**Background**
Process plants often have to send one line into either of two branches: water, oil or compressed air to tank A or tank B. Done by hand, this is slow, and nobody in the control room knows where the valve stands. We need a three-way ball valve with a pneumatic actuator, delivered assembled with its air preparation, its electric control and its position signals.

**Goals**
- Join the common line to either branch through a clear way of at least 55 mm.
- Keep the closed branch tight with 40 bar in the other two lines, at 0 to 100 °C. All three lines may be joined briefly during a change.
- On loss of air or power, return unaided to one fixed branch against the full 40 bar, and stay there.
- Change over within 3 s, and last 50,000 changes.
- Let the fitter trim each end position by at least 3 degrees.
- Report each position electrically, and show it to someone standing nearby.

**Constraints**
- 3,000 a year.
- Three ISO 228 G3 female ports in one horizontal T. The pipes carry the whole unit.
- Actuators, solenoid valves and switch boxes must be exchangeable: ISO 5211 between valve and actuator, NAMUR for the solenoid valve, VDI/VDE 3845 on top.
- Plant air is wet and unregulated, 6 to 8 bar, in 8 mm tube. The filter must be drained and cleaned in place.
- 24 V DC, 6 W at most; M20 cable entries; electrical parts to IP65.
- Plant rooms at 0 to 50 °C, dusty and hosed down.
- At most 350 mm along the pipe run, 240 mm deep and 530 mm high.
- At most 22 kg, so that one fitter can lift it into the line.

## Design

**What the ball asks of the drive**

Everything hangs on the torque needed to turn a ball that 40 bar presses against a seat, so I start there.

A ball with a T-shaped bore would have to make half a turn between the two routes. An L-shaped bore needs only a quarter turn, so half the stroke, and I choose that. All three lines are joined in mid-turn, which the brief allows.

The bore is the next choice. A full 80 mm way would be kind to the flow, but seat friction grows with the cube of the size. I take 64 mm, with a 110 mm ball. The shut seat touches the ball on a mean circle of about 70 mm, so 4 MPa pushes with 4 × π/4 × 70² = 15.4 kN. At the seat's slope that is 20 kN square to the surface. With a friction of 0.05 and a mean arm of 49 mm, the ball needs 49 Nm. With stem, packing and seat preload I allow 58 Nm. An 80 mm bore would need 58 × (80/64)³ = 113 Nm, about twice the drive.

The ball floats between four PTFE seats, one in each port cap and one in the blind rear wall. An FKM O-ring behind each seat, squeezed from 2 to 1.6 mm, keeps it on the ball. The ball's slot is 13 mm wide and the stem's tang 12, so pressure can push the ball onto the shut port in both positions. A 4 mm hole into the slot lets line pressure round the ball, and a 4 mm channel takes it behind the blind seat.

The body is cast 316 stainless. Its run is 125 mm outside and 112 inside, which gives a hoop stress of 4 × 112 / (2 × 6.5) = 34 MPa in the plain tube. The crossing of the bores is worse and needs a pressure test. The caps screw in on M116 × 2, and their flanges land metal to metal, so the gaskets are always pressed from 1.5 to 1.2 mm, however hard the fitter pulls.

The stem goes in from inside, and its 33 mm collar can't pass the 25 mm bore. Above its O-ring sits a PTFE packing under four disc springs, which follow the wear.

**Air one way, springs the other**

A reservoir of air could bring the ball home, but it can leak empty. Springs can't. I choose a rack-and-pinion drive with two opposed pistons. One piston for the same torque would need a bore of 105 × √2 = 148 mm, and its whole push would bear on the pinion's bearings. With two, the side forces cancel.

The pinion has 22 teeth of module 2, so its pitch radius is 22 mm and a quarter turn takes 34.6 mm of stroke. At 6 bar each 105 mm piston pushes with 0.6 × 8,659 = 5.2 kN, and the pair gives 229 Nm.

Each end has five spring cartridges, each a pair of nested coils with a combined rate of 4.56 N/mm. Pressed 78.5 mm at rest, a cartridge gives 358 N; at full stroke it gives 515 N. The ten therefore return the ball with 113 Nm at the start and 79 Nm at the end. I estimate that friction leaves 69 of those 79. Four cartridges an end would leave about 55, under the 58 needed. Six don't fit on the 58.5 mm circle, where they would stand 29 mm apart and are 32 across.

Against the springs, air has 150 Nm at the start and 115 at the end, an estimated 105 after friction.

Loose springs would be dangerous. They want to grow by 78.5 mm, while the end cap screws hold only 17 mm of thread. So a tie screw runs through each cartridge and catches the springs after 5 mm.

A hardened cam on the pinion meets one of two M8 stop bolts at each end. The bolts stand 17 mm off the axis, so 115 Nm puts 6.8 kN on a bolt. Turning a bolt trims its end.

The ISO 5211 face is F07: 17 mm square, 55 mm spigot, M8 on 70 mm. F07 is rated for 250 Nm, and a jammed ball can draw 229 − 79 = 150. I add F10's bolt circle and use its four M10 bolts, whose wider stance holds the heavy drive better against tilting. A slot in the valve's pad lets a stem leak run out before it reaches the actuator.

**Signals and air supply on top**

A slot in the pinion's top turns the switch box shaft. Two cams on 48-tooth splines can be reset in steps of 7.5 degrees, and each trips a changeover microswitch. A red beacon turns behind a black mask with two windows, under a clear dome.

The filter-regulator and lubricator hang from a 3 mm steel post. Its arm holds the filter over the rear flank of the end cap, where the cap falls away, because the bowl must drop 26 mm: 7 of thread and 19 of filter element. People will grab this unit, so I size the post for 100 N at its bolt.

**How it is made**

Body, port caps and ball are investment cast, with even walls and 1 mm of stock on the sealing faces. The actuator housing is extruded aluminium: rail, foot and solenoid pad all run its full length, so one section gives them all, and boring and drilling do the rest. End caps, pistons and the switch box are die cast, with draft and cored pockets. Stem and gland are turned; the pinion is turned and hobbed, and its steps fall toward the top so that it enters from below. Spring anchors, at 30,000 a year, are sintered. Beacon, mask and dome are moulded, and the brackets laser cut and bent.

I buy the solenoid valve, air unit, microswitches, terminal strip, cable gland, O-rings, guide rings, disc springs and fasteners.

**Building it up**

The blind seat goes into the body first, then the stem from inside, with packing and gland above it. The ball slides in through the 113 mm front bore, and its slot runs onto the tang. The port caps close the valve.

In the actuator, bush and cam go in before the pinion; then both racks roll in together, followed by cartridges, end caps and stop bolts. The actuator is bolted on from below. Brackets, switch box, solenoid valve and air unit follow.

**Where it stands**

- Clear way of 55 mm: met, 64 mm in both routes. It is still narrower than a G3 pipe and costs some pressure.
- Tight at 40 bar, 0 to 100 °C: to be tested, both shell and seats. Pressure from the closed branch alone would push the ball off its seat; I haven't designed for that. Whether it can occur has to be asked of the buyer.
- Return without air or power: to be tested. I estimate 69 Nm against 58, which is a thin margin, and both figures need a test. Without current the solenoid valve vents, and the springs hold the ball on the left branch with 79 Nm.
- 3 s and 50,000 changes: to be tested. The narrowest drilled air way is 3.5 mm. The outer spring wire works at about 970 MPa in shear, the coil's curvature included, so both springs are of peened silicon-chromium wire.
- Trim of 3 degrees: met, 5 each way.
- Position signals and view: met from the right, which one window faces; from the front only the edges of the windows show, and from the left the air unit largely hides the beacon. The mask's windows and the beacon's wings must move 45 degrees round, so that one window serves right and front, and all of the beacon but the wings' outer faces must be black, or the far wing's inside would show red on the other route. I estimate that a switch trips 10 to 11 degrees before its stop, so a ball that halts just short still reports home. The shut port opens only at about 15. A trimmed end can leave its cam half a tooth off, 3.75 degrees, which would use up most of that gap, so the trip points have to be measured.
- Ports and exchange faces: met for G3, NAMUR (24 × 32 mm) and VDI/VDE 3845 (80 × 30 mm, shaft 20 high). The pipes can carry the unit's 226 N: at each port 40 bar already pushes with 4 × π/4 × 88² = 24 kN. ISO 5211 is met in part: bolts, square and centring diameter are F07's, but the spigot stands on the valve, so an actuator with a spigot of its own doesn't fit. The valve needs a recess instead, with the leak slot below its floor so that no spigot closes it, and a loose centring ring for this actuator.
- Air: met with the regulator at 6 bar; the air unit takes 9 bar against the plant's 8, and its fitting the 8 mm tube. At 8 bar a jammed ball would draw 226 Nm and yield the stem's square, so the setting matters. The stem must be of steel 1.4542 (17-4PH), hardened to P930: even at 100 °C its proof stress is above 600 MPa and bears 346 in shear, against 226,000 / (0.208 × 17³) = 221. The installer still has to lay the tube from the lubricator's outlet to the solenoid valve; it must come ready fitted.
- Filter service in place: met, the bowl needs its 26 mm and has about 30 above the end cap's screw.
- 24 V and 6 W: met, 4.8 W. M20 entries: met on the switch box; the coil's plug has a smaller entry of its own. It must be wired through the box's second M20 entry to the strip's two free ways. IP65: to be tested.
- Plant rooms at 0 to 50 °C, dusty and hosed down: not shown. The spring rooms breathe through an open silencer, so hosing must be tried on the blackened springs, and the bought units' temperature limits checked.
- Size: met, 315 × 212 × 480 mm against 350 × 240 × 530.
- Mass: missed, 23 kg against 22. Body and port caps must lose 1 kg, or 1,000 / 8 = 125 cm³ of steel; which walls can spare it at 40 bar has to be worked out.

The model below still shows the valve without these changes. All six must be made before it is released.

design.py (build123d, millimetres) builds the pieces and their assembly, and ends with product, the parts list, where each made piece names the folder of its shop programs. Its other words: bodies: what moves as one, the first standing still; joins: how the copies of a body hold; joints: a tree, each at 0 in the pose drawn; holds_by: the pair that keeps a setting, or hand, or load; stops: copies that meet at the end of a range; couples: gears, screws, belts and cables; followers: pushed along until they touch; springs: their two ends; order: each copy with the way it comes from, and how far; show: about six seconds of the product at work; stands: false if it is held, hung or bolted down; mounted: what a wall, door or bench holds; set: formed after fitting; yearly: how many are made in a year; spec: the ratings, loads, sizes and flows of such a product; turn: leaves its place by turning; harnesses: wires and cables with their ends, holds and runs, cut to length. Part 1 of 3:

FILE: design.py
"""Three-way ball valve DN80, L-port, with spring-return air actuator, switch box, solenoid valve and air unit."""
from functools import cache
from math import acos, atan2, cos, degrees, hypot, pi, radians, sin, sqrt, tan

from build123d import *


# Valve, from the ball's centre
VALVE_Z, FLANGE_D = 66, 132
BORE, BALL_D, BALL_FLAT, LIP_R, SLOT_W, SLOT_FLOOR, TANG_W, BALANCE_D = 64, 110, 48, 1.5, 13, 40, 12, 4
RUN_D, BAND_D, BAND_START, BODY_FACE, RIB_W = 125, 130, 58, 80.5, 36
RUN_BORE, BRANCH_BORE, BLIND_BOSS_D, BLIND_END, BLIND_WALL = 112, 113, 80, 69, 7
CAP_THREAD, CAP_PITCH, CAP_THREAD_END, RELIEF_W = 116, 2, 65, 4
GASKET_BORE, GASKET_D, GASKET_T, GASKET_RECESS_D, GASKET_ROOM = 116.2, 121.5, 1.5, 123, 1.2
SEAT_D, SEAT_FRONT, SEAT_BACK, SEAT_RIM, SEAT_CHAMFER, SEAT_FLOAT, SEAT_SEAL_W, SEAT_SEAL_ROOM, NOSE_D = 82, 39.5, 50, 43, 2.2, 0.15, 2.6, 1.6, 88
FLANGE_FACE, PORT_FACE, PORT_FLOOR, HEX_AF, HEX_CORNERS = 89, 117, 86, 97, 108
G3_D, G3_PITCH = 87.88, 2.309  # ISO 228 G3
NECK_D, PAD_W, PAD_T, PAD_TOP, WEEP_D, WEEP_W, WEEP_Z = 46, 96, 8, 120, 40, 4, 118.5
F07, F10, RECESS_D, RECESS_DEPTH, SQUARE, SQUARE_CORNERS = 70, 102, 55, 3, 17, 22  # ISO 5211 F07, and the bolt circle of F10
SPIGOT_D, SPIGOT_TOP = RECESS_D - 0.1, PAD_TOP + RECESS_DEPTH - 0.5
STEM_D, STEM_PLAY, COLLAR_D, COLLAR_Z, COLLAR_TOP, STEM_SEAL_Z, STEM_TOP = 25, 0.3, 33, 50, 55.5, 74, 138
THRUST_D, THRUST_FACE, LINER_D, LINER_TOP, SEAL_LEAD = 35, 57, 28, 65, 1.2
PACKING_D, PACKING_Z, PACKING_H, FOLLOWER_T, DISCS, DISC_T, DISC_H = 33, 83, 10, 2, 4, 1.5, 1.6
GLAND_THREAD, GLAND_PITCH, GLAND_H, GLAND_NOSE, GLAND_SLOT = 36, 1.5, 16, 6.5, (5, 2.5)
DISC_Z = PACKING_Z + PACKING_H + FOLLOWER_T
GLAND_Z = DISC_Z + DISCS * DISC_H

# Actuator, from the middle of its bore
CYLINDER, BARREL_R, HALF = 105, 57.5, 100
SIDE, SHOULDER, TOP, TOP_W, BOTTOM, BOTTOM_W = 51, 57, 69.5, 45, 64, 96
NAMUR_FACE, NAMUR_TOP, NAMUR_BOTTOM, NAMUR_Z = 63, -11, -55, -33
NAMUR_X, NAMUR_RISE, G14_D, G14_CORE, G14_PITCH = 12, 16, 13.16, 11.8, 1.337  # NAMUR pad 24 x 32, ports G1/4
TOP_HOLES = [(x, y) for x in (-40, 40) for y in (-15, 15)]  # VDI/VDE 3845, 80 x 30
CAP_SCREWS = [(y, z) for y in (-41, 41) for z in (-48, 48)]
GALLERY, AIR_D, FEED_Z, PORT_THREAD, PORT_DEPTH = (-44, -37), 4, -29.5, 12.5, 14.6
CAP_FLANGE, CAP_TAB, DOME_FOOT_R, DOME_R, DOME_EDGE, CAP_H = 13, 9, 54, 47.5, 37.5, 40
CAP_SEAL_R, CORD, GROOVE_W, GROOVE_DEPTH, CAP_FLOOR = 54.8, 2, 2.5, 1.55, 35
STOP_X, STOP_Z, STOP_L = 17, 43, 45
STOP_SEAL_D, STOP_SEAL_DEPTH = 11.5, 1.7  # a full seat, which presses the O-ring into the bolt's thread
CAP_SCREW_DEPTH, F07_DEPTH, F10_DEPTH, TOP_HOLE_DEPTH, NAMUR_HOLE_DEPTH = 19, 10, 17.1, 10, 8.5
F10_RUN_OUT = 1.55  # pitches, short for the wall to the bore
MODULE, TEETH, FACE_W, TRAVEL = 2, 22, 40, 90
PITCH_R = MODULE * TEETH / 2
STROKE = PITCH_R * radians(TRAVEL)
FOOT_BORE, PINION_NECK, JOURNAL_D, SPINDLE_D, TOP_BORE, SOCKET_DEPTH, LEAD_IN = 49, 38, 32, 22, 22.5, 17, 0.8
CAM_Z, CAM_T, CAM_FLAT, CAM_HEEL_R, CAM_HOLE_R = 35, 11.5, 21.5, 17, 6
BUSH_D, BUSH_TOP, END_FLOAT, WASHER_SEAT_D, WASHER_Z = 36, 62, 0.3, 33, TOP - 0.5
FOOT_SEAL_Z, FOOT_RING_Z, TOP_SEAL_Z, CLIP_Z = -57.5, -54, 65.7, WASHER_Z + 2
PINION_TOP, DRIVE_AF, DRIVE_H, DRIVE_SLOT = TOP + 20, 16, 11, 4  # VDI/VDE 3845, shaft 20 high, slot 4 x 4
CROWN_X, CROWN_T, SKIRT, PISTON_D, RACK_L, RACK_RIM, RACK_BACK = 41, 4, 22, 104.4, 77.5, 5.3, 49
PISTON_SEAL_X, BAND_X, BAND_W, RING_T, RACK_SEAT_END, RACK_PAD_X, RACK_PAD_L, PEG_D, PEG_PITCH = 6.5, 11.5, 8, 1.5, -40, -63, 28, 4, 16
SPRINGS, SPRING_CIRCLE, SPRING_D, SPRING_FREE, POCKET_D, POCKET_H = 5, 58.5, 32, 165, 32.5, 13
COILS = {"Spring": (3, SPRING_D, 12.3), "Inner spring": (2.4, 25.2, 15.8)}  # wire, outside, active coils; nested, one right-handed and one left-handed
RETAINER_D, SLEEVE_FLANGE, SLEEVE_D, SLEEVE_L, SLEEVE_WALL, SLEEVE_FLOOR = 31, 2, 19.8, 47.5, 2, 3
ANCHOR_FLANGE, ANCHOR_D, ANCHOR_H, TIE_D, TIE_L = 1.5, 19.4, 5.5, 5, 50
CARTRIDGE_L = HALF + CAP_FLOOR - CROWN_X - CROWN_T
SPRING_L = CARTRIDGE_L - SLEEVE_FLANGE - ANCHOR_FLANGE
ACTUATOR_Z = VALVE_Z + PAD_TOP + BOTTOM
DECK_Z = ACTUATOR_Z + TOP

# Brackets, from the actuator's top face
SHEET, BEND_R, BRIDGE_X, BRIDGE_W, BRIDGE_H, BRIDGE_LEG, SIDE_SCREW_Z = 2, 2, 28.5, 48, 32, 22, 18
CLINCH_HOLE = 6.4  # self-clinching nut M5
FOOT_END, FOOT_H, FOOT_SLOT, BRACKET_Y = 66, 25, (39.5, 59), 15
POST_X, POST_T, POST_W, POST_H, POST_FOOT, POST_SLOT, POST_SLOT_Y = -74, 3, 50, 140, 41, (26, 126), 6.5

# Switch box, from the shaft at the joint of base and cover
BOX_Z = DECK_Z + 62.5
BOX_X, BOX_L, BOX_W, BOX_BULGE, BOX_CORNER, RIM_W, WALL = 12, 104, 76, 5, 14, 6, 3
LUGS, LUG_D, LUG_H, LUG_DEPTH = [(BOX_X + x, y) for x in (-51, 51) for y in (-38, 38)], 13, 6, 19
LUG_THREAD, LUG_BORE, LUG_BORE_DEPTH, COVER_SCREW_L, COVER_SCREW_THREAD = 2.5, 5.8, 5, 20, 8
BOX_BOTTOM, TROUGH_BOTTOM, BOX_FEET_Z, BOX_FEET = -21, -31, DECK_Z + BRIDGE_H - BOX_Z, 50
ENTRY_X, ENTRY_Z, ENTRY_FACE, ENTRY_THREAD = 46, -16, 43, 20
COVER_H, COVER_R, DOME_SCREWS = 16, 36.5, [(x, y) for x in (-26.5, 26.5) for y in (-26.5, 26.5)]
GLASS_R, GLASS_SINK, GLASS_FLANGE, GLASS_LUG_H, WINDOW = 33.7, 3.7, 3, 8, 80
DOME_SEAL, DOME_CORD, DOME_GROOVE_W, DOME_GROOVE_DEPTH, KEY_W, KEY_H = 65, 1.5, 2, 1.1, 5, 1.5
SHAFT_D, SHAFT_TANG, SHAFT_AF, SHAFT_TIP, SHAFT_FLATS_Z, SHAFT_TOP, HUB_BOTTOM, HUB_TOP, COVER_HUB = 10, 5, 8, 1.5, 25, 38, -28, -17, 8
SHAFT_WEDGE = (SHAFT_AF - SHAFT_TIP) / 2 / tan(radians(30))
CLIP_GROOVE, CLIP_D, CLIP_T, SHAFT_FLOAT = 9, 18.5, 1.1, 0.6  # DIN 6799
SHAFT_BOTTOM = ACTUATOR_Z + PINION_TOP - DRIVE_SLOT + 0.5 - BOX_Z
SPLINE_MODULE, SPLINE_TEETH, SPLINE_L, TRIP_R, TRIP_LIFT, TRIP_H, TRIP_NOSE_R, TRIP_FLANK = 0.3, 48, 3, 10.5, 2, 7.5, 0.8, 40
TRIP_Z = (HUB_TOP + CLIP_T, 4.4)
SHAFT_CLIPS, SHAFT_SEALS = (HUB_BOTTOM - SHAFT_FLOAT - CLIP_T, HUB_TOP, TRIP_Z[1]), (-22.5, 12)
SWITCH_X, SWITCH_Z, SWITCH_T, LEVER_PIVOT, LEVER_L, ROLLER_R = -26, -16, 10.3, (-16.8, -11), 11.5, 2.5
SWITCH_HOLES = [(SWITCH_X + 5.15, -11.1), (SWITCH_X - 5.15, 11.1)]  # V3 microswitch, holes 22.2 x 10.3
SWITCH_TAGS, TAG_PITCH, STRIP_X, STRIP_Z, STRIP_W, STRIP_PITCH, EARTH, EARTH_Z = 17, 5, 33, -14, 14, 8, (8, -25), -9
STRIP_HOLES = [(STRIP_X, y * STRIP_PITCH) for y in (-2, 2)]

# Bought units
SOLENOID_T, SOLENOID_H, SOLENOID_END, PILOT_END, COIL_START, COIL_END, SOLENOID_SCREW_SEAT = 29, 40, 38, 62, 64.5, 94, 23
AIR_X, AIR_Y = -130, 26
AIR_Z, AIR_PITCH, AIR_END, AIR_BOLT_Z, BOWL_Z, BOWL_H = 411, 46, 48, 37, -21, 64

CUT = Mode.SUBTRACT
FRONT, END = Plane.XZ, Plane.YZ  # their z points to -y and to +x
PITCHES = {3: 0.5, 4: 0.7, 5: 0.8, 6: 1, 8: 1.25, 10: 1.5}


def polar(r, angle):
    return r * cos(radians(angle)), r * sin(radians(angle))


def four(circle):
    return [polar(circle / 2, a) for a in range(45, 360, 90)]


def figure(points):
    """A face through corners (u, v) or (u, v, radius)."""
    with BuildSketch() as s:
        with BuildLine():
            Polyline([p[:2] for p in points], close=True)
        make_face()
        for r in {p[2] for p in points if len(p) == 3}:
            fillet([s.vertices().sort_by_distance((*p[:2], 0))[0] for p in points if p[2:] == (r,)], r)
    face = s.face()
    return face if face.normal_at().Z > 0 else -face


def turned(points, plane=Plane.XY, mode=Mode.ADD):
    """Feature: a half section (r, z) revolved about the plane's z."""
    section = Plane(plane.origin, plane.x_dir, -plane.y_dir).location * figure(points)
    revolve(section, Axis(plane.origin, plane.z_dir), mode=mode)


def prism(shape, z0, z1, plane=Plane.XY, mode=Mode.ADD, draft=0):
    """Feature: a sketch extruded from z0 to z1, narrowing by the draft."""
    for face in shape.faces():
        solid = extrude(face if face.normal_at().Z > 0 else -face, abs(z1 - z0), taper=draft, mode=Mode.PRIVATE)
        add(plane.offset(z0).location * (solid if z1 > z0 else solid.mirror(Plane.XY)), mode=mode)


def rod(d, z0, z1, at=((0, 0),), plane=Plane.XY, mode=Mode.ADD, draft=0):
    """Feature: round bosses from z0 to z1, narrowing by the draft."""
    h = abs(z1 - z0)
    with Locations([plane.location * Pos(u, v, (z0 + z1) / 2) * Rot(0 if z1 > z0 else 180, 0, 0) for u, v in at]):
        if draft:
            Cone(d / 2, d / 2 - h * tan(radians(draft)), h, mode=mode)
        else:
            Cylinder(d / 2, h, mode=mode)


def hole(d, z0, z1, at=((0, 0),), plane=Plane.XY, draft=0):
    rod(d, z0, z1, at, plane, CUT, draft)


def tapped(d, z0, z1, at, plane=Plane.XY, run_out=2):
    """Feature: blind threads from z0 to z1, drilled run_out pitches deeper."""
    hole(d, z0, z1, at, plane)
    hole(core_size(d), z0, z1 + run_out * PITCHES[d] * (1 if z1 > z0 else -1), at, plane)


def core_size(d):
    return round(d - PITCHES[d] + 0.001, 1)


def block(u0, u1, v0, v1, z0, z1, r=0, plane=Plane.XY, mode=Mode.ADD, draft=0):
    corners = [(u0, v0), (u1, v0), (u1, v1), (u0, v1)]
    prism(figure([(*c, r) for c in corners] if r else corners), z0, z1, plane, mode, draft)


def hexagon(af, z0, z1, plane=Plane.XY, mode=Mode.ADD):
    prism(figure([polar(af / sqrt(3), a) for a in range(0, 360, 60)]), z0, z1, plane, mode)


def flats(af, z0, z1, angles=(0, 180)):
    for a in angles:
        block(af / 2, 30, -30, 30, z0, z1, plane=Plane.XY.rotated((0, 0, a)), mode=CUT)


def groove(floor_d, z0, width, plane=Plane.XY):
    turned([(floor_d / 2, z0), (floor_d / 2 + 6, z0), (floor_d / 2 + 6, z0 + width), (floor_d / 2, z0 + width)], plane, CUT)


@cache
def gear(module, teeth, backlash, tip=1.0):
    """Involute teeth of 20 degrees, one of them on +x."""
    pitch_r = module * teeth / 2
    base, root, top = pitch_r * cos(radians(20)), pitch_r - 1.25 * module, pitch_r + tip * module
    involute = lambda r: tan(acos(base / r)) - acos(base / r)
    half = lambda r: degrees((pi * module / 2 - backlash) / (2 * pitch_r) + involute(pitch_r) - involute(max(r, base)))
    start = max(base, root)
    flanks = [[polar(r, side * half(r)) for r in (root - 0.1, *(start + (top - start) * k / 4 for k in range(5)))] for side in (-1, 1)]
    with BuildSketch() as tooth:
        with BuildLine():
            for flank in flanks:
                Line(flank[:2])
                Spline(flank[1:])
            ThreePointArc(flanks[0][-1], (top, 0), flanks[1][-1])
            Line(flanks[0][0], flanks[1][0])
        make_face()
    with BuildSketch() as s:
        Circle(root)
        with PolarLocations(0, teeth):
            add(tooth.sketch)
    return s.sketch


@cache
def make_ring(inner, outer, height):
    with BuildPart() as p:
        rod(outer, 0, height)
        hole(inner, 0, height)
    return p.part


# ---- Valve
PORTS = [END, FRONT, Plane((0, 0, 0), (0, -1, 0), (-1, 0, 0))]
REAR = Plane((0, 0, 0), (-1, 0, 0), (0, 1, 0))


def nose_corner(stock=0):
    """The rim round a seat is chamfered to clear its neighbours."""
    return [(NOSE_D / 2 - SEAT_CHAMFER - stock, SEAT_RIM - stock), (NOSE_D / 2, SEAT_RIM + SEAT_CHAMFER)]


def body_outside(stock=0):
    with BuildPart() as p:
        rod(RUN_D, -BODY_FACE, BODY_FACE, plane=END)
        rod(BAND_D - 1, 0, BODY_FACE + stock, plane=FRONT)
        fillet(p.edges().filter_by(GeomType.BSPLINE), 6)
        for port in (PORTS[0], PORTS[2]):
            turned([(0, BAND_START - 3), (RUN_D / 2 - 1, BAND_START - 3), (BAND_D / 2, BAND_START + 1), (BAND_D / 2, BODY_FACE + stock), (0, BODY_FACE + stock)], port)
        turned([(0, 0), (NOSE_D / 2 + 2, 0), (NOSE_D / 2 + 2, SEAT_BACK + 3), (BLIND_BOSS_D / 2, BLIND_END, 3), (0, BLIND_END)], REAR)
        block(-BODY_FACE + 1, BODY_FACE - 1, -RIB_W / 2, RIB_W / 2, 0, BAND_D / 2 + 0.5)
        rod(NECK_D, 0, PAD_TOP)
        prism(figure([(-32, 60), (32, 60), (44, PAD_TOP - 1), (-44, PAD_TOP - 1)]), -4, 4, FRONT)
        block(-PAD_W / 2, PAD_W / 2, -PAD_W / 2, PAD_W / 2, PAD_TOP - PAD_T, PAD_TOP + stock, r=10)
        rod(SPIGOT_D + 2 * stock, PAD_TOP, SPIGOT_TOP + stock)
    return p.part


def body_inside():
    with BuildPart() as p:
        rod(RUN_BORE, -BODY_FACE - 10, BODY_FACE + 10, plane=END)
        rod(BRANCH_BORE, 0, BODY_FACE + 10, plane=FRONT)
        turned([(BORE / 2, SEAT_RIM), *nose_corner(), (NOSE_D / 2, 60), (BORE / 2, 60)], REAR, CUT)
        rod(BORE, 0, BLIND_END - BLIND_WALL, plane=REAR)
        block(0, NOSE_D / 2 + 1, -BALANCE_D / 2, BALANCE_D / 2, 0, SEAT_BACK + 2, plane=REAR)  # lets the pressure behind the blind seat
    return p.part


def make_body():
    with BuildPart() as p:
        add(body_outside())
        add(body_inside(), mode=CUT)
        for port in PORTS:
            hole(CAP_THREAD, CAP_THREAD_END, BODY_FACE, plane=port)
            hole(CAP_THREAD + 0.6, CAP_THREAD_END - RELIEF_W, CAP_THREAD_END, plane=port)
            hole(GASKET_RECESS_D, BODY_FACE - GASKET_ROOM, BODY_FACE, plane=port)
        hole(SEAT_D, 0, SEAT_BACK, plane=REAR)
        hole(STEM_D, 0, PAD_TOP)
        hole(THRUST_D, THRUST_FACE, COLLAR_Z)
        hole(LINER_D, THRUST_FACE, LINER_TOP)
        hole(STEM_D, LINER_TOP + SEAL_LEAD, LINER_TOP, draft=-30)
        hole(PACKING_D, PACKING_Z, PAD_TOP)
        hole(GLAND_THREAD - GLAND_PITCH, GLAND_Z + 2, PAD_TOP)
        hole(GLAND_THREAD, GLAND_Z + 4.5, PAD_TOP)
        hole(WEEP_D, WEEP_Z, SPIGOT_TOP)
        block(-WEEP_W / 2, WEEP_W / 2, 0, PAD_W, WEEP_Z, SPIGOT_TOP, mode=CUT)  # a stem leak runs out here, clear of the actuator
        hole(9, PAD_TOP - PAD_T, PAD_TOP, four(F07))
        hole(11, PAD_TOP - PAD_T, PAD_TOP, four(F10))
    return p.part


def port_cap_casting(stock=0):
    shoulder, spigot, face = BODY_FACE - stock, CAP_THREAD / 2 + stock, PORT_FACE + stock
    port = (G3_D - 1.28 * G3_PITCH) / 2 - stock
    with BuildPart() as p:
        hexagon(HEX_AF, FLANGE_FACE, face)
        rod(HEX_CORNERS, 0, face, mode=Mode.INTERSECT)
        turned([(0, SEAT_RIM - stock), *nose_corner(stock), (NOSE_D / 2, BODY_FACE - 2.5, 2), (CAP_THREAD / 2 - 7, BODY_FACE - 2.5, 2), (CAP_THREAD / 2 - 7, CAP_THREAD_END + 1),
                (spigot, CAP_THREAD_END + 1), (spigot, shoulder), (FLANGE_D / 2, shoulder), (FLANGE_D / 2, FLANGE_FACE, 1), (0, FLANGE_FACE)])
        fillet(p.faces().filter_by(Plane.XY).filter_by_position(Axis.Z, FLANGE_FACE - 0.1, FLANGE_FACE + 0.1)[0].inner_wires()[0].edges(), 1.5)
        hole(BORE, 0, face)
        hole(2 * port, PORT_FLOOR + stock, face)
    return p.part


CAP_RELIEF = BODY_FACE - GASKET_T - RELIEF_W
HEX_CHAMFER = [(HEX_AF / 2 - 0.5, PORT_FACE), (HEX_CORNERS / 2 + 1, PORT_FACE - 3.5)]


def make_port_cap():
    """Its flange lands on the body, metal to metal, which fixes the squeeze of gasket and seat."""
    with BuildPart() as p:
        add(port_cap_casting())
        turned([*HEX_CHAMFER, (HEX_CORNERS / 2 + 1, PORT_FACE)], mode=CUT)
        hole(SEAT_D, 0, SEAT_BACK)
        groove(CAP_THREAD - 3, CAP_RELIEF, RELIEF_W)
        hole(G3_D, PORT_FLOOR, PORT_FACE)
        hole(G3_D + 1, PORT_FACE, PORT_FACE - 1, draft=45)
        hole(G3_D + 0.6, PORT_FLOOR, PORT_FLOOR + RELIEF_W)
    return p.part


def make_ball(stock=0):
    """The L-bore opens to -y and -x. With stock: the casting."""
    with BuildPart() as p:
        Sphere(BALL_D / 2 + stock, rotation=(0, 0, 45))
        block(-BALL_D, BALL_D, -BALL_D, BALL_D, BALL_FLAT + stock, BALL_D, mode=CUT)
        turned([(0, -BORE / 2), (BORE / 2, -BORE / 2, BORE / 2 - 2), (BORE / 2, BALL_D), (0, BALL_D)], FRONT, CUT)
        hole(BORE + 0.5, 0, BALL_D, plane=PORTS[2])
        if not stock:
            fillet(p.edges().filter_by(lambda e: abs((e @ 0.5).length - BALL_D / 2) < 0.01 and abs(e.length - pi * BORE) < 3), LIP_R)
            block(-SLOT_W / 2, SLOT_W / 2, -BALL_D, BALL_D, SLOT_FLOOR, BALL_D, mode=CUT)
            hole(BALANCE_D, 0, SLOT_FLOOR)  # lets the line pressure round the ball, so that it loads the shut seat only
    return p.part


SEAT_R = SEAT_D / 2 - 0.05
SEAT_REBATE = (SEAT_D - 2 * SEAT_SEAL_W, SEAT_BACK - SEAT_SEAL_ROOM, 3)


def make_seat():
    """The O-ring in its rebate presses it on the ball; under line pressure it backs on to the pocket's floor."""
    with BuildPart() as p:
        turned([(BORE / 2, SEAT_FRONT), (SEAT_R - SEAT_CHAMFER, SEAT_FRONT), (SEAT_R, SEAT_FRONT + SEAT_CHAMFER), (SEAT_R, SEAT_BACK - SEAT_FLOAT), (BORE / 2, SEAT_BACK - SEAT_FLOAT)])
        groove(*SEAT_REBATE)
        Sphere(BALL_D / 2, mode=CUT)
    return p.part


def make_gasket(thickness=GASKET_ROOM):
    """The cap presses it a fifth thinner than it is cut, and it spreads to fill its recess."""
    return make_ring(GASKET_BORE, GASKET_BORE + (GASKET_D - GASKET_BORE) * GASKET_T / thickness, thickness)


SHANK_D = STEM_D - STEM_PLAY
LINER_BORE = SHANK_D + 0.1
LINER_OUTSIDE = [(LINER_D / 2 - 0.04, LINER_TOP - 0.5), (LINER_D / 2 - 0.04, THRUST_FACE), (COLLAR_D / 2 + 0.5, THRUST_FACE), (COLLAR_D / 2 + 0.5, COLLAR_TOP)]
FOLLOWER = (STEM_D + 0.2, PACKING_D - 0.2)


def make_stem_washer():
    """Thrust washer and bearing sleeve in one: the stem runs clear of the body's metal."""
    with BuildPart() as p:
        turned([*LINER_OUTSIDE, (LINER_BORE / 2, COLLAR_TOP), (LINER_BORE / 2, LINER_OUTSIDE[0][1])])
    return p.part


def make_packing():
    return make_ring(SHANK_D, PACKING_D, PACKING_H)


def make_follower():
    return make_ring(*FOLLOWER, FOLLOWER_T)


def make_disc_spring():
    (inner, outer), h = (d / 2 for d in FOLLOWER), DISC_H / 2
    with BuildPart() as p:
        turned([(inner, h), (inner, h - DISC_T), (outer, -h), (outer, DISC_T - h)])
    return p.part


STEM_SECTION = [(0, SLOT_FLOOR + 0.5), (COLLAR_D / 2, SLOT_FLOOR + 0.5), (COLLAR_D / 2, COLLAR_TOP), (SHANK_D / 2, COLLAR_TOP), (SHANK_D / 2, PAD_TOP - 2), (SQUARE_CORNERS / 2, PAD_TOP + 0.5),
                (SQUARE_CORNERS / 2, STEM_TOP - 1), (SQUARE_CORNERS / 2 - 1, STEM_TOP), (0, STEM_TOP)]
STEM_GROOVE = (STEM_D - 4, STEM_SEAL_Z - 1.7, 3.4)


def make_stem():
    with BuildPart() as p:
        turned(STEM_SECTION)
        groove(*STEM_GROOVE)
        flats(TANG_W, SLOT_FLOOR, COLLAR_Z)
        flats(SQUARE - 0.1, PAD_TOP + 1, STEM_TOP, range(0, 360, 90))
    return p.part


def make_gland():
    nose, r = PACKING_D / 2 - 0.1, GLAND_THREAD / 2
    with BuildPart() as p:
        turned([(0, 0), (nose, 0), (nose, GLAND_NOSE), (r, GLAND_NOSE + r - nose), (r, GLAND_H), (0, GLAND_H)])
        hole(STEM_D + 0.5, 0, GLAND_H)
        block(-r, r, -GLAND_SLOT[0] / 2, GLAND_SLOT[0] / 2, GLAND_H - GLAND_SLOT[1], GLAND_H, mode=CUT)
    return p.part


# ---- Actuator
def barrel_section():
    with BuildSketch() as s:
        RectangleRounded(2 * SIDE, 2 * SHOULDER, 2.5)
        Circle(BARREL_R)
    return s.sketch


def barrel_ribs():
    """The top rail, the foot and the solenoid pad."""
    rail, foot = TOP_W / 2, BOTTOM_W / 2
    return [figure([(-rail - 2, 52), (rail + 2, 52), (rail + 2, SHOULDER + 4, 1.5), (rail, SHOULDER + 5.5, 1.5), (rail, TOP, 2.5), (-rail, TOP, 2.5), (-rail, SHOULDER + 5.5, 1.5), (-rail - 2, SHOULDER + 4, 1.5)]),
            figure([(-foot, -BOTTOM, 1), (foot, -BOTTOM, 1), (foot, -50), (-foot, -50)]),
            figure([(-NAMUR_FACE, NAMUR_BOTTOM, 1.5), (-45, NAMUR_BOTTOM), (-45, NAMUR_TOP + 2), (3.5 - NAMUR_FACE, NAMUR_TOP + 2, 1), (2.5 - NAMUR_FACE, NAMUR_TOP, 1), (-NAMUR_FACE, NAMUR_TOP, 1)])]


def housing_section():
    with BuildSketch() as s:
        add([barrel_section(), *barrel_ribs()])
    return s.sketch


NAMUR_HOLES = [(x, NAMUR_Z + z) for x in (-NAMUR_X, NAMUR_X) for z in (-NAMUR_RISE, NAMUR_RISE)]
NAMUR_PORTS = [(x, NAMUR_Z) for x in (-NAMUR_X, NAMUR_X)]
STOPS = [(x, STOP_Z) for x in (-STOP_X, STOP_X)]


def make_housing():
    with BuildPart() as p:
        prism(housing_section(), -HALF, HALF, END)
        hole(CYLINDER, -HALF, HALF, plane=END)
        hole(AIR_D, -HALF, HALF, [GALLERY], END)
        for way in (-1, 1):
            tapped(8, way * HALF, way * (HALF - CAP_SCREW_DEPTH), CAP_SCREWS, END)
            hole(CYLINDER, way * (HALF - LEAD_IN), way * HALF, plane=END, draft=-30)
        hole(FOOT_BORE, -BOTTOM, 0)
        hole(FOOT_BORE, RECESS_DEPTH + LEAD_IN - BOTTOM, RECESS_DEPTH - BOTTOM, draft=-30)
        hole(RECESS_D, -BOTTOM, RECESS_DEPTH - BOTTOM)
        hole(BUSH_D, 0, BUSH_TOP)
        hole(TOP_BORE, 0, TOP)
        hole(TOP_BORE, BUSH_TOP + SEAL_LEAD, BUSH_TOP, draft=-30)
        hole(WASHER_SEAT_D, WASHER_Z, TOP)
        tapped(8, -BOTTOM, F07_DEPTH - BOTTOM, four(F07))
        tapped(10, -BOTTOM, F10_DEPTH - BOTTOM, four(F10), run_out=F10_RUN_OUT)
        tapped(5, TOP, TOP - TOP_HOLE_DEPTH, TOP_HOLES)
        tapped(5, NAMUR_FACE, NAMUR_FACE - NAMUR_HOLE_DEPTH, NAMUR_HOLES, FRONT)
        hole(G14_D, NAMUR_FACE, NAMUR_FACE - PORT_THREAD, NAMUR_PORTS, FRONT)
        hole(G14_CORE, NAMUR_FACE, NAMUR_FACE - PORT_DEPTH, NAMUR_PORTS, FRONT)
        hole(AIR_D, NAMUR_FACE, 35, [(NAMUR_X, FEED_Z)], FRONT)  # to the room between the pistons
        hole(AIR_D - 0.5, NAMUR_FACE, -GALLERY[0], [(-NAMUR_X, GALLERY[1])], FRONT)  # to the spring rooms
        hole(8, SIDE, 0, STOPS, FRONT)
        hole(STOP_SEAL_D, SIDE, SIDE - STOP_SEAL_DEPTH, STOPS, FRONT)
    return p.part


def spur(width):
    """A slot from inside the bore out round the gallery."""
    with BuildSketch() as s:
        SlotCenterPoint([0.85 * v for v in GALLERY], GALLERY, width)
    return s.sketch


def cap_seal_line(outward=0):
    """The end cap's O-ring goes round the bore and the gallery."""
    with BuildSketch() as s:
        Circle(CAP_SEAL_R)
        with Locations(GALLERY):
            Circle(4.5)
        fillet(s.vertices().filter_by(lambda v: v.X < 0 and hypot(v.X, v.Y) < CAP_SEAL_R + 0.01), 4)
        if outward:
            offset(amount=outward)
    return s.face()


SPRING_SPOTS = [polar(SPRING_CIRCLE / 2, 90 + 360 * k / SPRINGS) for k in range(SPRINGS)]


def spring_cups(floor, top):
    """Pockets for the springs, open toward the rim."""
    with BuildPart() as p:
        rod(75, floor, top, plane=END, draft=1.5)
        for d, places in ((POCKET_D, SPRING_SPOTS), (22, [(0, 0)]), (8.5, [(-1.3 * y, -1.3 * z) for y, z in SPRING_SPOTS])):
            hole(d, floor, top, places, END, draft=-1.5)
    return p.part


CAP_CORES = [(-46.3, 37.5), (46.3, 37.5), (46.3, -37.5), (-29.5, 52.2), (29.5, 52.2), (-29.5, -52.2), (29.5, -52.2)]
TAB_CORES = [[(-24.5, 52), (-10, 57), (10, 57), (24.5, 52), (19.5, 60), (19.5, 66.5), (-19.5, 66.5), (-19.5, 60)],
             [(-44, -61.5), (44, -61.5), (44, -57), (28, -57), (23, -52.5), (10, -57), (-10, -57), (-23, -52.5), (-28, -57), (-44, -57)],
             [(-60.5, -52), (-49, -52), (-49, -44), (-55.3, -42), (-55.3, -30), (-50, -28), (-56, -13), (-60.5, -13)]]


@cache
def make_end_cap(stock=0):
    """The right one. With stock: the casting."""
    with BuildPart() as p:
        prism(barrel_section(), 0, CAP_FLANGE, END, draft=1.5)
        fillet(p.edges().group_by(Axis.X)[-1], 1)
        for rib in barrel_ribs():
            prism(rib, 0, CAP_TAB, END, draft=1.5)
        with BuildSketch() as dome:
            with BuildLine():
                Polyline((CAP_H, 0), (CAP_TAB, 0), (CAP_TAB, DOME_FOOT_R + 1.9), (CAP_FLANGE, DOME_FOOT_R + 1.9), (CAP_FLANGE, DOME_FOOT_R), (DOME_EDGE, DOME_R))
                TangentArc((CAP_H, 0), (DOME_EDGE, DOME_R), tangent=(0, 1))
            make_face()
            for corner, r in (((DOME_EDGE, DOME_R), 2.5), ((CAP_FLANGE, DOME_FOOT_R), 2)):
                fillet(dome.vertices().sort_by_distance(corner)[0], r)
        revolve(axis=Axis.X)
        if stock:
            prism(housing_section(), 0, -stock, END)
        turned([(0, -stock), (52.3, -stock), (51.3, CAP_FLANGE - 3, 5), (45.7, CAP_FLOOR, 1.2), (0, CAP_FLOOR)], END, CUT)
        add(spring_cups(CAP_FLOOR, CAP_FLOOR - POCKET_H))
        prism(spur(4.5), -stock, 7, END, CUT, draft=3)
        hole(9.6, CAP_FLANGE, -stock, CAP_SCREWS, END, draft=1.5)
        hole(4.6, CAP_FLANGE - 3.5, -stock, CAP_CORES, END, draft=-2)
        for core in TAB_CORES:
            prism(figure([(*corner, 1) for corner in core]), CAP_TAB - 3.5, -stock, END, CUT, draft=-3)
        if not stock:
            prism(cap_seal_line(GROOVE_W / 2) - cap_seal_line(-GROOVE_W / 2), 0, GROOVE_DEPTH, END, CUT)
    return p.part


def make_left_end_cap(stock=0):
    return mirror(make_end_cap(stock), Plane.YZ)


def make_loop_seal(line):
    path = line.outer_wire()
    with BuildPart() as p:
        with BuildSketch(Plane(path @ 0, z_dir=path % 0)):
            Circle(CORD / 2)
        sweep(path=path)
    return p.part


PISTON_GROOVES = [(CYLINDER - 2 * RING_T, BAND_X, BAND_W), (CYLINDER - 6.2, PISTON_SEAL_X - 2.35, 4.7)]
RACK_PEGS = [(RACK_PAD_X + x, 0) for x in (-PEG_PITCH / 2, PEG_PITCH / 2)]
RACK_GAPS = [k * pi * MODULE - CROWN_X for k in range(-6, 3)]
SKIRT_BORE, CROWN_WEB = 94, 2
RACK_TIP, RACK_ROOT, RACK_RECESS_END, TOOTH_STOCK = PITCH_R - MODULE, PITCH_R + 1.25 * MODULE, -5, 0.25


def tooth_gap(x0, x1, stock=0):
    """Feature: a gap across the rack, its flanks at 20 degrees."""
    half = lambda y: pi * MODULE / 4 + 0.05 - stock + (PITCH_R - y) * tan(radians(20))
    root = RACK_ROOT - stock
    prism(figure([(x0 - half(RACK_TIP), -RACK_TIP), (x0 - half(root), -root), (x1 + half(root), -root), (x1 + half(RACK_TIP), -RACK_TIP)]), -FACE_W, FACE_W, mode=CUT)


def piston_casting(stock=0):
    both = lambda side: figure(side + [(y, -z, r) for y, z, r in side[::-1]])
    rim, webs = RACK_ROOT + RACK_RIM, CROWN_T + POCKET_H
    with BuildSketch() as cores:
        Circle(SKIRT_BORE / 2 - 0.5)
        with Locations(SPRING_SPOTS):
            Circle(POCKET_D / 2 + CROWN_WEB, mode=CUT)
        fillet(cores.vertices(), 1.2)
    with BuildPart() as p:
        prism(both([(2 - RACK_TIP, FACE_W / 2 - 0.4, 1), (-rim, FACE_W / 2, 2), (-RACK_BACK - 0.3, 9, 1)]), -RACK_L, 0, END, draft=-0.55)
        prism(both([(-rim, 16, 1.5), (-44, 7.5, 1.5)]), -RACK_L, 0, END, CUT, draft=0.55)
        block(-RACK_L, 0, -RACK_TIP, 0, -FACE_W, FACE_W, mode=CUT)
        for x0, x1 in zip(RACK_GAPS, [*RACK_GAPS[:-1], RACK_RECESS_END]):
            tooth_gap(x0, x1, TOOTH_STOCK)
        rod(PISTON_D + 2 * stock, 0, SKIRT, plane=END, draft=1.2 if stock else 0)
        hole(SKIRT_BORE, webs, SKIRT, plane=END, draft=-3)
        hole(POCKET_D, CROWN_T, webs, SPRING_SPOTS, END, draft=-1.5)
        prism(cores.sketch, webs, CROWN_T, END, CUT, draft=1.5)
    return p.part


def make_piston():
    with BuildPart() as p:
        add(piston_casting())
        for g in PISTON_GROOVES:
            groove(*g, END)
        block(-RACK_L, RACK_SEAT_END, -CYLINDER, -RACK_BACK, -FACE_W, FACE_W, mode=CUT)
        for x in RACK_GAPS:
            tooth_gap(x, x)
        hole(PEG_D, RACK_BACK, RACK_BACK - 8, RACK_PEGS, FRONT)
    return p.part


def make_rack_pad():
    with BuildPart() as p:
        block(-RACK_PAD_L / 2, RACK_PAD_L / 2, -9, 9, 0, 4, r=2, draft=2)
        rod(CYLINDER - 0.1, -RACK_PAD_L, RACK_PAD_L, [(0, -RACK_BACK)], END, Mode.INTERSECT)
        rod(PEG_D - 0.1, 0, -4, [(x - RACK_PAD_X, y) for x, y in RACK_PEGS])
    return p.part


def make_split_ring(inner, outer, height):
    with BuildPart() as p:
        add(make_ring(inner, outer, height))
        block(0, outer, -0.75, 0.75, 0, height, mode=CUT)
    return p.part


def make_guide_ring(bore, width):
    return make_split_ring(bore - 2 * RING_T, bore - 0.1, width - 0.2)


@cache
def make_spring(name):
    wire, outer, _ = COILS[name]
    return make_ring(outer - 2 * wire, outer, SPRING_L)


def make_spring_sleeve():
    """It slides on the tie screw, whose head catches it 5 further out: the cap screws still hold when the springs are caught."""
    with BuildPart() as p:
        rod(RETAINER_D, 0, SLEEVE_FLANGE)
        rod(SLEEVE_D, SLEEVE_FLANGE, SLEEVE_L, draft=1)
        fillet(p.edges().filter_by_position(Axis.Z, SLEEVE_FLANGE, SLEEVE_FLANGE).sort_by(SortBy.RADIUS)[0], 0.3)
        hole(SLEEVE_D - 2 * SLEEVE_WALL, 0, SLEEVE_L - SLEEVE_FLOOR, draft=1)
        hole(TIE_D + 0.5, 0, SLEEVE_L)
    return p.part


def spring_anchor_blank():
    with BuildPart() as p:
        turned([(0, 0), (RETAINER_D / 2, 0), (RETAINER_D / 2, -ANCHOR_FLANGE), (ANCHOR_D / 2, -ANCHOR_FLANGE, 0.5), (ANCHOR_D / 2, -ANCHOR_H), (0, -ANCHOR_H)])
    return p.part


def make_spring_anchor():
    with BuildPart() as p:
        add(spring_anchor_blank())
        hole(TIE_D, 0, -ANCHOR_H)
    return p.part


PINION_FOOT = RECESS_DEPTH - BOTTOM
PINION_SECTION = [(0, PINION_FOOT), (FOOT_BORE / 2 - 0.65, PINION_FOOT), (FOOT_BORE / 2 - 0.15, PINION_FOOT + 0.5), (FOOT_BORE / 2 - 0.15, -47.5), (PITCH_R + MODULE, -46.5),
                  (PITCH_R + MODULE, FACE_W / 2), (PINION_NECK / 2, FACE_W / 2), (PINION_NECK / 2, CAM_Z + CAM_T - 0.5), (JOURNAL_D / 2 - 0.05, CAM_Z + CAM_T - 0.5),
                  (JOURNAL_D / 2 - 0.05, BUSH_TOP - 1), (JOURNAL_D / 2 - 0.55, BUSH_TOP - 0.5), (SPINDLE_D / 2 - 0.05, BUSH_TOP - 0.5),
                  (SPINDLE_D / 2 - 0.05, PINION_TOP - 1), (SPINDLE_D / 2 - 1.05, PINION_TOP), (0, PINION_TOP)]
PINION_GROOVES = [(PINION_NECK, -46.5, 46.5 - FACE_W / 2), (FOOT_BORE - 4.2, FOOT_SEAL_Z - 1.7, 3.4), (FOOT_BORE - 2 * RING_T, FOOT_RING_Z, 5), (TOP_BORE - 4, TOP_SEAL_Z - 1.7, 3.4), (SPINDLE_D - 1, CLIP_Z, 1.3),
                  (SPINDLE_D - 1, PINION_TOP - DRIVE_H, 1.3)]


def make_pinion():
    with BuildPart() as p:
        turned(PINION_SECTION)
        with BuildSketch() as gaps:
            Circle(PITCH_R + 2 * MODULE)
            add(gear(MODULE, TEETH, 0.1, tip=1.1), rotation=90, mode=CUT)
        prism(gaps.sketch, -FACE_W / 2, FACE_W / 2, mode=CUT)
        for g in PINION_GROOVES:
            groove(*g)
        flats(JOURNAL_D - 0.06, CAM_Z, CAM_Z + CAM_T, range(0, 360, 90))
        flats(DRIVE_AF, PINION_TOP - DRIVE_H, PINION_TOP)
        block(-SPINDLE_D, SPINDLE_D, -DRIVE_SLOT / 2, DRIVE_SLOT / 2, PINION_TOP - DRIVE_SLOT, PINION_TOP, mode=CUT)
        hole(SQUARE + 0.5, PINION_FOOT, PINION_FOOT + SOCKET_DEPTH + 4)
        block(-SQUARE / 2, SQUARE / 2, -SQUARE / 2, SQUARE / 2, PINION_FOOT, PINION_FOOT + SOCKET_DEPTH, r=1, mode=CUT)
    return p.part


def make_stop_cam():
    """Its flat to -y lies on the right stop bolt; a quarter turn on, the flat to -x lies on the left one."""
    with BuildPart() as p:
        with BuildSketch():
            add(figure([(-CAM_FLAT, -CAM_FLAT, CAM_HEEL_R), (CAM_FLAT, -CAM_FLAT, 1), (CAM_FLAT, CAM_FLAT, CAM_HEEL_R), (-CAM_FLAT, CAM_FLAT, 1)]))
            RectangleRounded(JOURNAL_D, JOURNAL_D, CAM_HOLE_R, mode=CUT)
        extrude(amount=CAM_T)
    return p.part


TOP_BUSH = (JOURNAL_D, BUSH_D - 0.08, BUSH_TOP - CAM_Z - CAM_T - END_FLOAT)


def make_top_bush():
    return make_ring(*TOP_BUSH)


def make_circlip():
    with BuildPart() as p:
        rod(26.8, 0, 1.2, [(-0.5, 0)])
        block(10, 15, -5, 5, 0, 1.2, r=1.5)
        hole(SPINDLE_D - 1, 0, 1.2)
        block(0, 20, -0.8, 0.8, 0, 1.2, mode=CUT)
        hole(2, 0, 1.2, [(12.8, -2.9), (12.8, 2.9)])
    return p.part


INDICATOR_H, INDICATOR_HUB, BEAD_D, BEAD_H = 18.5, 8, 21.2, 1


def two_flats(d, af):
    with BuildSketch() as s:
        Circle(d / 2)
        Rectangle(af, d, mode=Mode.INTERSECT)
    return s.sketch


def make_indicator():
    with BuildPart() as marks:  # a pointer and five ticks on each side
        for a in (90, 270):
            prism(Rot(0, 0, a) * figure([(16.2, -3), (19.2, 0), (16.2, 3)]), 0, INDICATOR_H)
            for tick in range(-20, 21, 10):
                block(19.9, 21.2, -0.3, 0.3, 0, INDICATOR_H, plane=Plane.XY.rotated((0, 0, a + tick)))
        turned([(0, 0), (21.8, 0), (21.8, 7.5), (15, INDICATOR_H), (0, INDICATOR_H)], mode=CUT)
    with BuildPart() as p:
        turned([(0, 0), (22.5, 0), (22.2, 7.5), (15.4, INDICATOR_H, 1), (0, INDICATOR_H)])
        add(marks.part, mode=CUT)
        turned([(0, 0), (20.5, 0), (20.2, 7), (14.2, INDICATOR_H - 2), (0, INDICATOR_H - 2)], mode=CUT)
        prism(two_flats(SPINDLE_D + 3.6, DRIVE_AF + 3.6), INDICATOR_H - 1, INDICATOR_HUB, draft=0.6)
        prism(two_flats(BEAD_D, DRIVE_AF + 0.2), INDICATOR_HUB, INDICATOR_HUB + BEAD_H, mode=CUT)  # snaps into the pinion's groove
        prism(two_flats(SPINDLE_D + 0.1, DRIVE_AF + 0.2), INDICATOR_HUB + BEAD_H, INDICATOR_H, mode=CUT, draft=-0.6)
    return p.part


# ---- Brackets
def bent_strip(points, thickness, width):
    """Feature: a strip along y whose outer face runs through points (x, z), turning left."""
    with BuildSketch(FRONT) as s:
        with BuildLine():
            FilletPolyline(points, radius=thickness * (1 + BEND_R / SHEET))
            offset(amount=thickness, side=Side.LEFT)
        make_face()
    extrude(s.sketch, width / 2, both=True)


def slots(width, u, v0, v1, z0, z1, plane):
    for x in u:
        block(x - width / 2, x + width / 2, v0 - width / 2, v1 + width / 2, z0, z1, width / 2 - 0.001, plane, CUT)


ACROSS = Plane((0, 0, 0), (0, -1, 0), (0, 0, 1))  # u across the actuator, v along it
SIDE_SCREWS = [(y, SIDE_SCREW_Z) for y in (-BRACKET_Y, BRACKET_Y)]


def make_bridge():
    low = BRIDGE_H - BRIDGE_LEG
    with BuildPart() as p:
        bent_strip([(BRIDGE_X, low), (BRIDGE_X, BRIDGE_H), (-BRIDGE_X, BRIDGE_H), (-BRIDGE_X, low)], SHEET, BRIDGE_W)
        hole(20, low, BRIDGE_H)
        hole(6.6, low, BRIDGE_H, four(BOX_FEET))
        hole(CLINCH_HOLE, -BRIDGE_X, BRIDGE_X, SIDE_SCREWS, END)
    return p.part


def make_foot():
    with BuildPart() as p:
        bent_strip([(BRIDGE_X, FOOT_H), (BRIDGE_X, 0), (FOOT_END, 0)], SHEET, BRIDGE_W)
        hole(5.5, 0, FOOT_END, SIDE_SCREWS, END)
        slots(5.5, (-BRACKET_Y, BRACKET_Y), *FOOT_SLOT, 0, SHEET, ACROSS)
    return p.part


POST_HOLES = [(x - POST_X, y) for x, y in TOP_HOLES if x < 0]


def make_post():
    with BuildPart() as p:
        bent_strip([(0, POST_H), (0, 0), (POST_FOOT, 0)], POST_T, POST_W)
        slots(7, (-POST_SLOT_Y, POST_SLOT_Y), *POST_SLOT, 0, POST_T, END)
        hole(5.5, 0, POST_T, POST_HOLES)
    return p.part


# ---- Switch box
@cache
def box_outline(inset=0):
    """Four shallow arcs with round corners."""
    with BuildSketch() as s:
        Circle(BOX_L)
        for way, (across, chord) in zip(range(0, 360, 90), 2 * [(BOX_L, BOX_W), (BOX_W, BOX_L)]):
            r = chord**2 / (8 * BOX_BULGE) + BOX_BULGE / 2
            with Locations(Pos(polar(across / 2 + BOX_BULGE - r, way)) * Rot(0, 0, way + 180)):
                Circle(r - inset, mode=Mode.INTERSECT)
        fillet(s.vertices(), BOX_CORNER - inset)
    return Pos(BOX_X, 0) * s.face()


@cache
def base_tub(inset, wall=0):
    """The base's outside, or with wall its inside."""
    left, right = BOX_X - BOX_L / 2 - BOX_BULGE + wall, BOX_X + BOX_L / 2 + BOX_BULGE - wall
    shallow, deep = BOX_BOTTOM + wall, TROUGH_BOTTOM + wall
    with BuildPart() as p:
        prism(box_outline(inset), 0, TROUGH_BOTTOM, draft=1.5)
        prism(figure([(left, 1), (left, shallow, 12 - wall), (24 + wall / 2, shallow, 2 + wall), (30 + wall / 2, deep, 5 - wall), (right, deep, 20 - wall), (right, 1)]), -BOX_W, BOX_W, FRONT, Mode.INTERSECT)
    return p.part


def entry_boss():
    return figure([(ENTRY_X - 12.8, 0), (ENTRY_X - 12.1, ENTRY_Z - 12.5, 12), (ENTRY_X + 12.1, ENTRY_Z - 12.5, 12), (ENTRY_X + 12.8, 0)])


def base_casting():
    with BuildPart() as p:
        add(base_tub(RIM_W - WALL))
        prism(box_outline(), 0, -5, draft=2)
        for way in (-1, 1):
            prism(entry_boss(), way * 34, way * ENTRY_FACE, FRONT)
        rod(LUG_D, 0, -LUG_DEPTH, LUGS, draft=1.5)
        rod(10, 0, 4 - LUG_DEPTH, [(BOX_X + 0.92 * (x - BOX_X), 0.89 * y) for x, y in LUGS], draft=1.5)
        rod(12, BOX_BOTTOM + 1, BOX_FEET_Z, four(BOX_FEET), draft=2)
        rod(17, BOX_BOTTOM + 1, HUB_BOTTOM, draft=3)
        rod(8, BOX_BOTTOM + 1, BOX_BOTTOM - 8, SWITCH_HOLES, draft=3)
        add(base_tub(RIM_W, WALL), mode=CUT)
        rod(17, BOX_BOTTOM + 1, HUB_TOP, draft=3)
        rod(8, BOX_BOTTOM + 1, SWITCH_Z, SWITCH_HOLES, draft=3)
        rod(10, BOX_BOTTOM + 1, SWITCH_Z - 0.2, four(BOX_FEET), draft=3)
        rod(8, TROUGH_BOTTOM + 2, STRIP_Z, STRIP_HOLES, draft=2)
        rod(9.5, BOX_BOTTOM + 1, EARTH_Z, [EARTH], draft=3)
        hole(7, -LUG_DEPTH, 5 - LUG_DEPTH, LUGS, draft=3)
        hole(LUG_BORE, 0, -LUG_BORE_DEPTH, LUGS, draft=2)
        hole(SHAFT_D + 1.4, HUB_TOP, HUB_TOP - 2.5, draft=30)
        prism(box_outline((RIM_W - GROOVE_W) / 2) - box_outline((RIM_W + GROOVE_W) / 2), 0, -GROOVE_DEPTH, mode=CUT)
    return p.part


BASE_THREADS = [(5, LUGS, 0, 16), (4, [EARTH], EARTH_Z, 6.5), (3, STRIP_HOLES, STRIP_Z, 6), (3, SWITCH_HOLES, SWITCH_Z, 5.5)]
FEET_DEPTH, DOME_SCREW_DEPTH = 9.5, 6.5


def make_base():
    with BuildPart() as p:
        add(base_casting())
        hole(SHAFT_D, HUB_BOTTOM, HUB_TOP)
        for d, places, top, depth in BASE_THREADS:
            tapped(d, top, top - depth, places)
        tapped(6, BOX_FEET_Z, BOX_FEET_Z + FEET_DEPTH, four(BOX_FEET))
        for way in (-1, 1):
            hole(ENTRY_THREAD, way * ENTRY_FACE, way * 30, [(ENTRY_X, ENTRY_Z)], FRONT)
    return p.part


def cover_roof(inset, z0, r, z1):
    """From the outline at z0 to a circle at z1."""
    foot = box_outline(inset).outer_wire()
    arcs = [Edge.make_three_point_arc(*((e @ t).normalized() * r for t in (0, 0.5, 1))) for e in foot.edges()]
    return Solid.make_loft([Pos(0, 0, z0) * foot, Pos(0, 0, z1) * Wire(arcs)], ruled=True)

def cover_casting():
    with BuildPart() as p:
        prism(box_outline(), 0, LUG_H - 0.5, draft=3)
        add(cover_roof(2.5, LUG_H - 0.5, COVER_R, COVER_H))
        rod(LUG_D, 0, LUG_H, LUGS, draft=2)
        rod(12, COVER_H, LUG_H - 1, DOME_SCREWS, draft=-2)
        prism(box_outline(RIM_W), 0, 2.5, mode=CUT, draft=3)
        add(cover_roof(RIM_W + 0.6, 2.5, COVER_R - 3.5, COVER_H - WALL), mode=CUT)
        rod(9, COVER_H - 1, LUG_H - 1, DOME_SCREWS, draft=3)
        rod(17, COVER_H - 1, COVER_HUB, draft=3)
        hole(LUG_BORE, 0, LUG_H - LUG_THREAD, LUGS, draft=3)
        hole(SHAFT_D + 1.4, COVER_HUB, COVER_HUB + 2.5, draft=30)
        r, w, floor = (DOME_SEAL + DOME_CORD) / 2, DOME_GROOVE_W / 2, COVER_H - DOME_GROOVE_DEPTH
        turned([(r - w - 0.1, COVER_H), (r - w, floor), (r + w, floor), (r + w + 0.1, COVER_H)], mode=CUT)
        for way in (-1, 1):  # keys for the mask
            block(-KEY_W / 2, KEY_W / 2, way * (MASK_ROOM - 0.5), way * (DOME_ROOM - 0.6), COVER_H, COVER_H + KEY_H, draft=5)
    return p.part


def make_cover():
    with BuildPart() as p:
        add(cover_casting())
        hole(SHAFT_D, COVER_HUB, COVER_H)
        hole(5, 0, LUG_H, LUGS)  # threads that keep the waisted screws captive
        tapped(4, COVER_H, COVER_H - DOME_SCREW_DEPTH, DOME_SCREWS)
    return p.part


def bulb(r, z0=0, mode=Mode.ADD):
    """Feature: what lies above z0 of a sphere about the dome's centre."""
    with BuildSketch(FRONT) as s:
        with Locations((0, -GLASS_SINK)):
            Circle(r)
        add(figure([(0, z0), (r, z0), (r, r), (0, r)]), mode=Mode.INTERSECT)
    revolve(s.sketch, Axis.Z, mode=mode)


def sectors(angle, z0, middles):
    """Feature: windows of a beacon shell."""
    for m in middles:
        prism(figure([(*polar(r, m + a), 1) for r, a in ((11, -angle / 2), (50, -angle / 2), (50, angle / 2), (11, angle / 2))]), z0, GLASS_R, mode=CUT, draft=-1.5)


DOME_ROOM, MASK_ROOM, BEACON_ROOM = GLASS_R - 2, GLASS_R - 3.8, GLASS_R - 6
BEACON_RIM = 2


def make_dome():
    with BuildPart() as p:
        bulb(GLASS_R)
        rod(2 * COVER_R, 0, GLASS_FLANGE, draft=2)
        rod(12, 0, GLASS_LUG_H, DOME_SCREWS, draft=1.5)
        bulb(DOME_ROOM, mode=CUT)
        hole(8.4, GLASS_FLANGE, GLASS_LUG_H, DOME_SCREWS, draft=-1.5)
        hole(4.5, 0, GLASS_FLANGE, DOME_SCREWS)
    return p.part


def key_notch(mode=Mode.ADD):
    block(-KEY_W / 2 - 0.1, KEY_W / 2 + 0.1, -GLASS_R, GLASS_R, 0, KEY_H + 0.3, mode=mode, draft=5)


def make_mask():
    with BuildPart() as p:
        bulb(MASK_ROOM + 1.6)
        key_notch(CUT)
        bulb(MASK_ROOM, mode=CUT)
        sectors(WINDOW, 4, (0, 180))
    return p.part


def make_beacon():
    """Two wings, which stand in the mask's windows on the left route and behind its walls on the right one."""
    with BuildPart() as p:
        bulb(BEACON_ROOM + 1.6, BEACON_RIM)
        bulb(BEACON_ROOM, mode=CUT)
        sectors(90, 0, (90, 270))
        prism(two_flats(SHAFT_D + 3.8, SHAFT_AF + 4.6), BEACON_ROOM - GLASS_SINK + 0.3, SHAFT_FLATS_Z - COVER_H, draft=0.6)
        prism(two_flats(SHAFT_D + 0.1, SHAFT_AF + 0.1), SHAFT_TOP - COVER_H, SHAFT_FLATS_Z - COVER_H, mode=CUT, draft=-0.6)
        hole(SHAFT_D + 0.8, SHAFT_FLATS_Z - COVER_H, SHAFT_FLATS_Z - COVER_H + 3, draft=30)
    return p.part


SPLINES = [(TRIP_Z[0], TRIP_Z[0] + SPLINE_L), (TRIP_Z[1] - SPLINE_L, TRIP_Z[1])]
SHAFT_GROOVES = [(CLIP_GROOVE, z, CLIP_T + 0.05) for z in (SHAFT_CLIPS[0], SHAFT_CLIPS[1] - 0.05, SHAFT_CLIPS[2])] + [(SHAFT_D - 2.4, z - 1, 2) for z in SHAFT_SEALS]
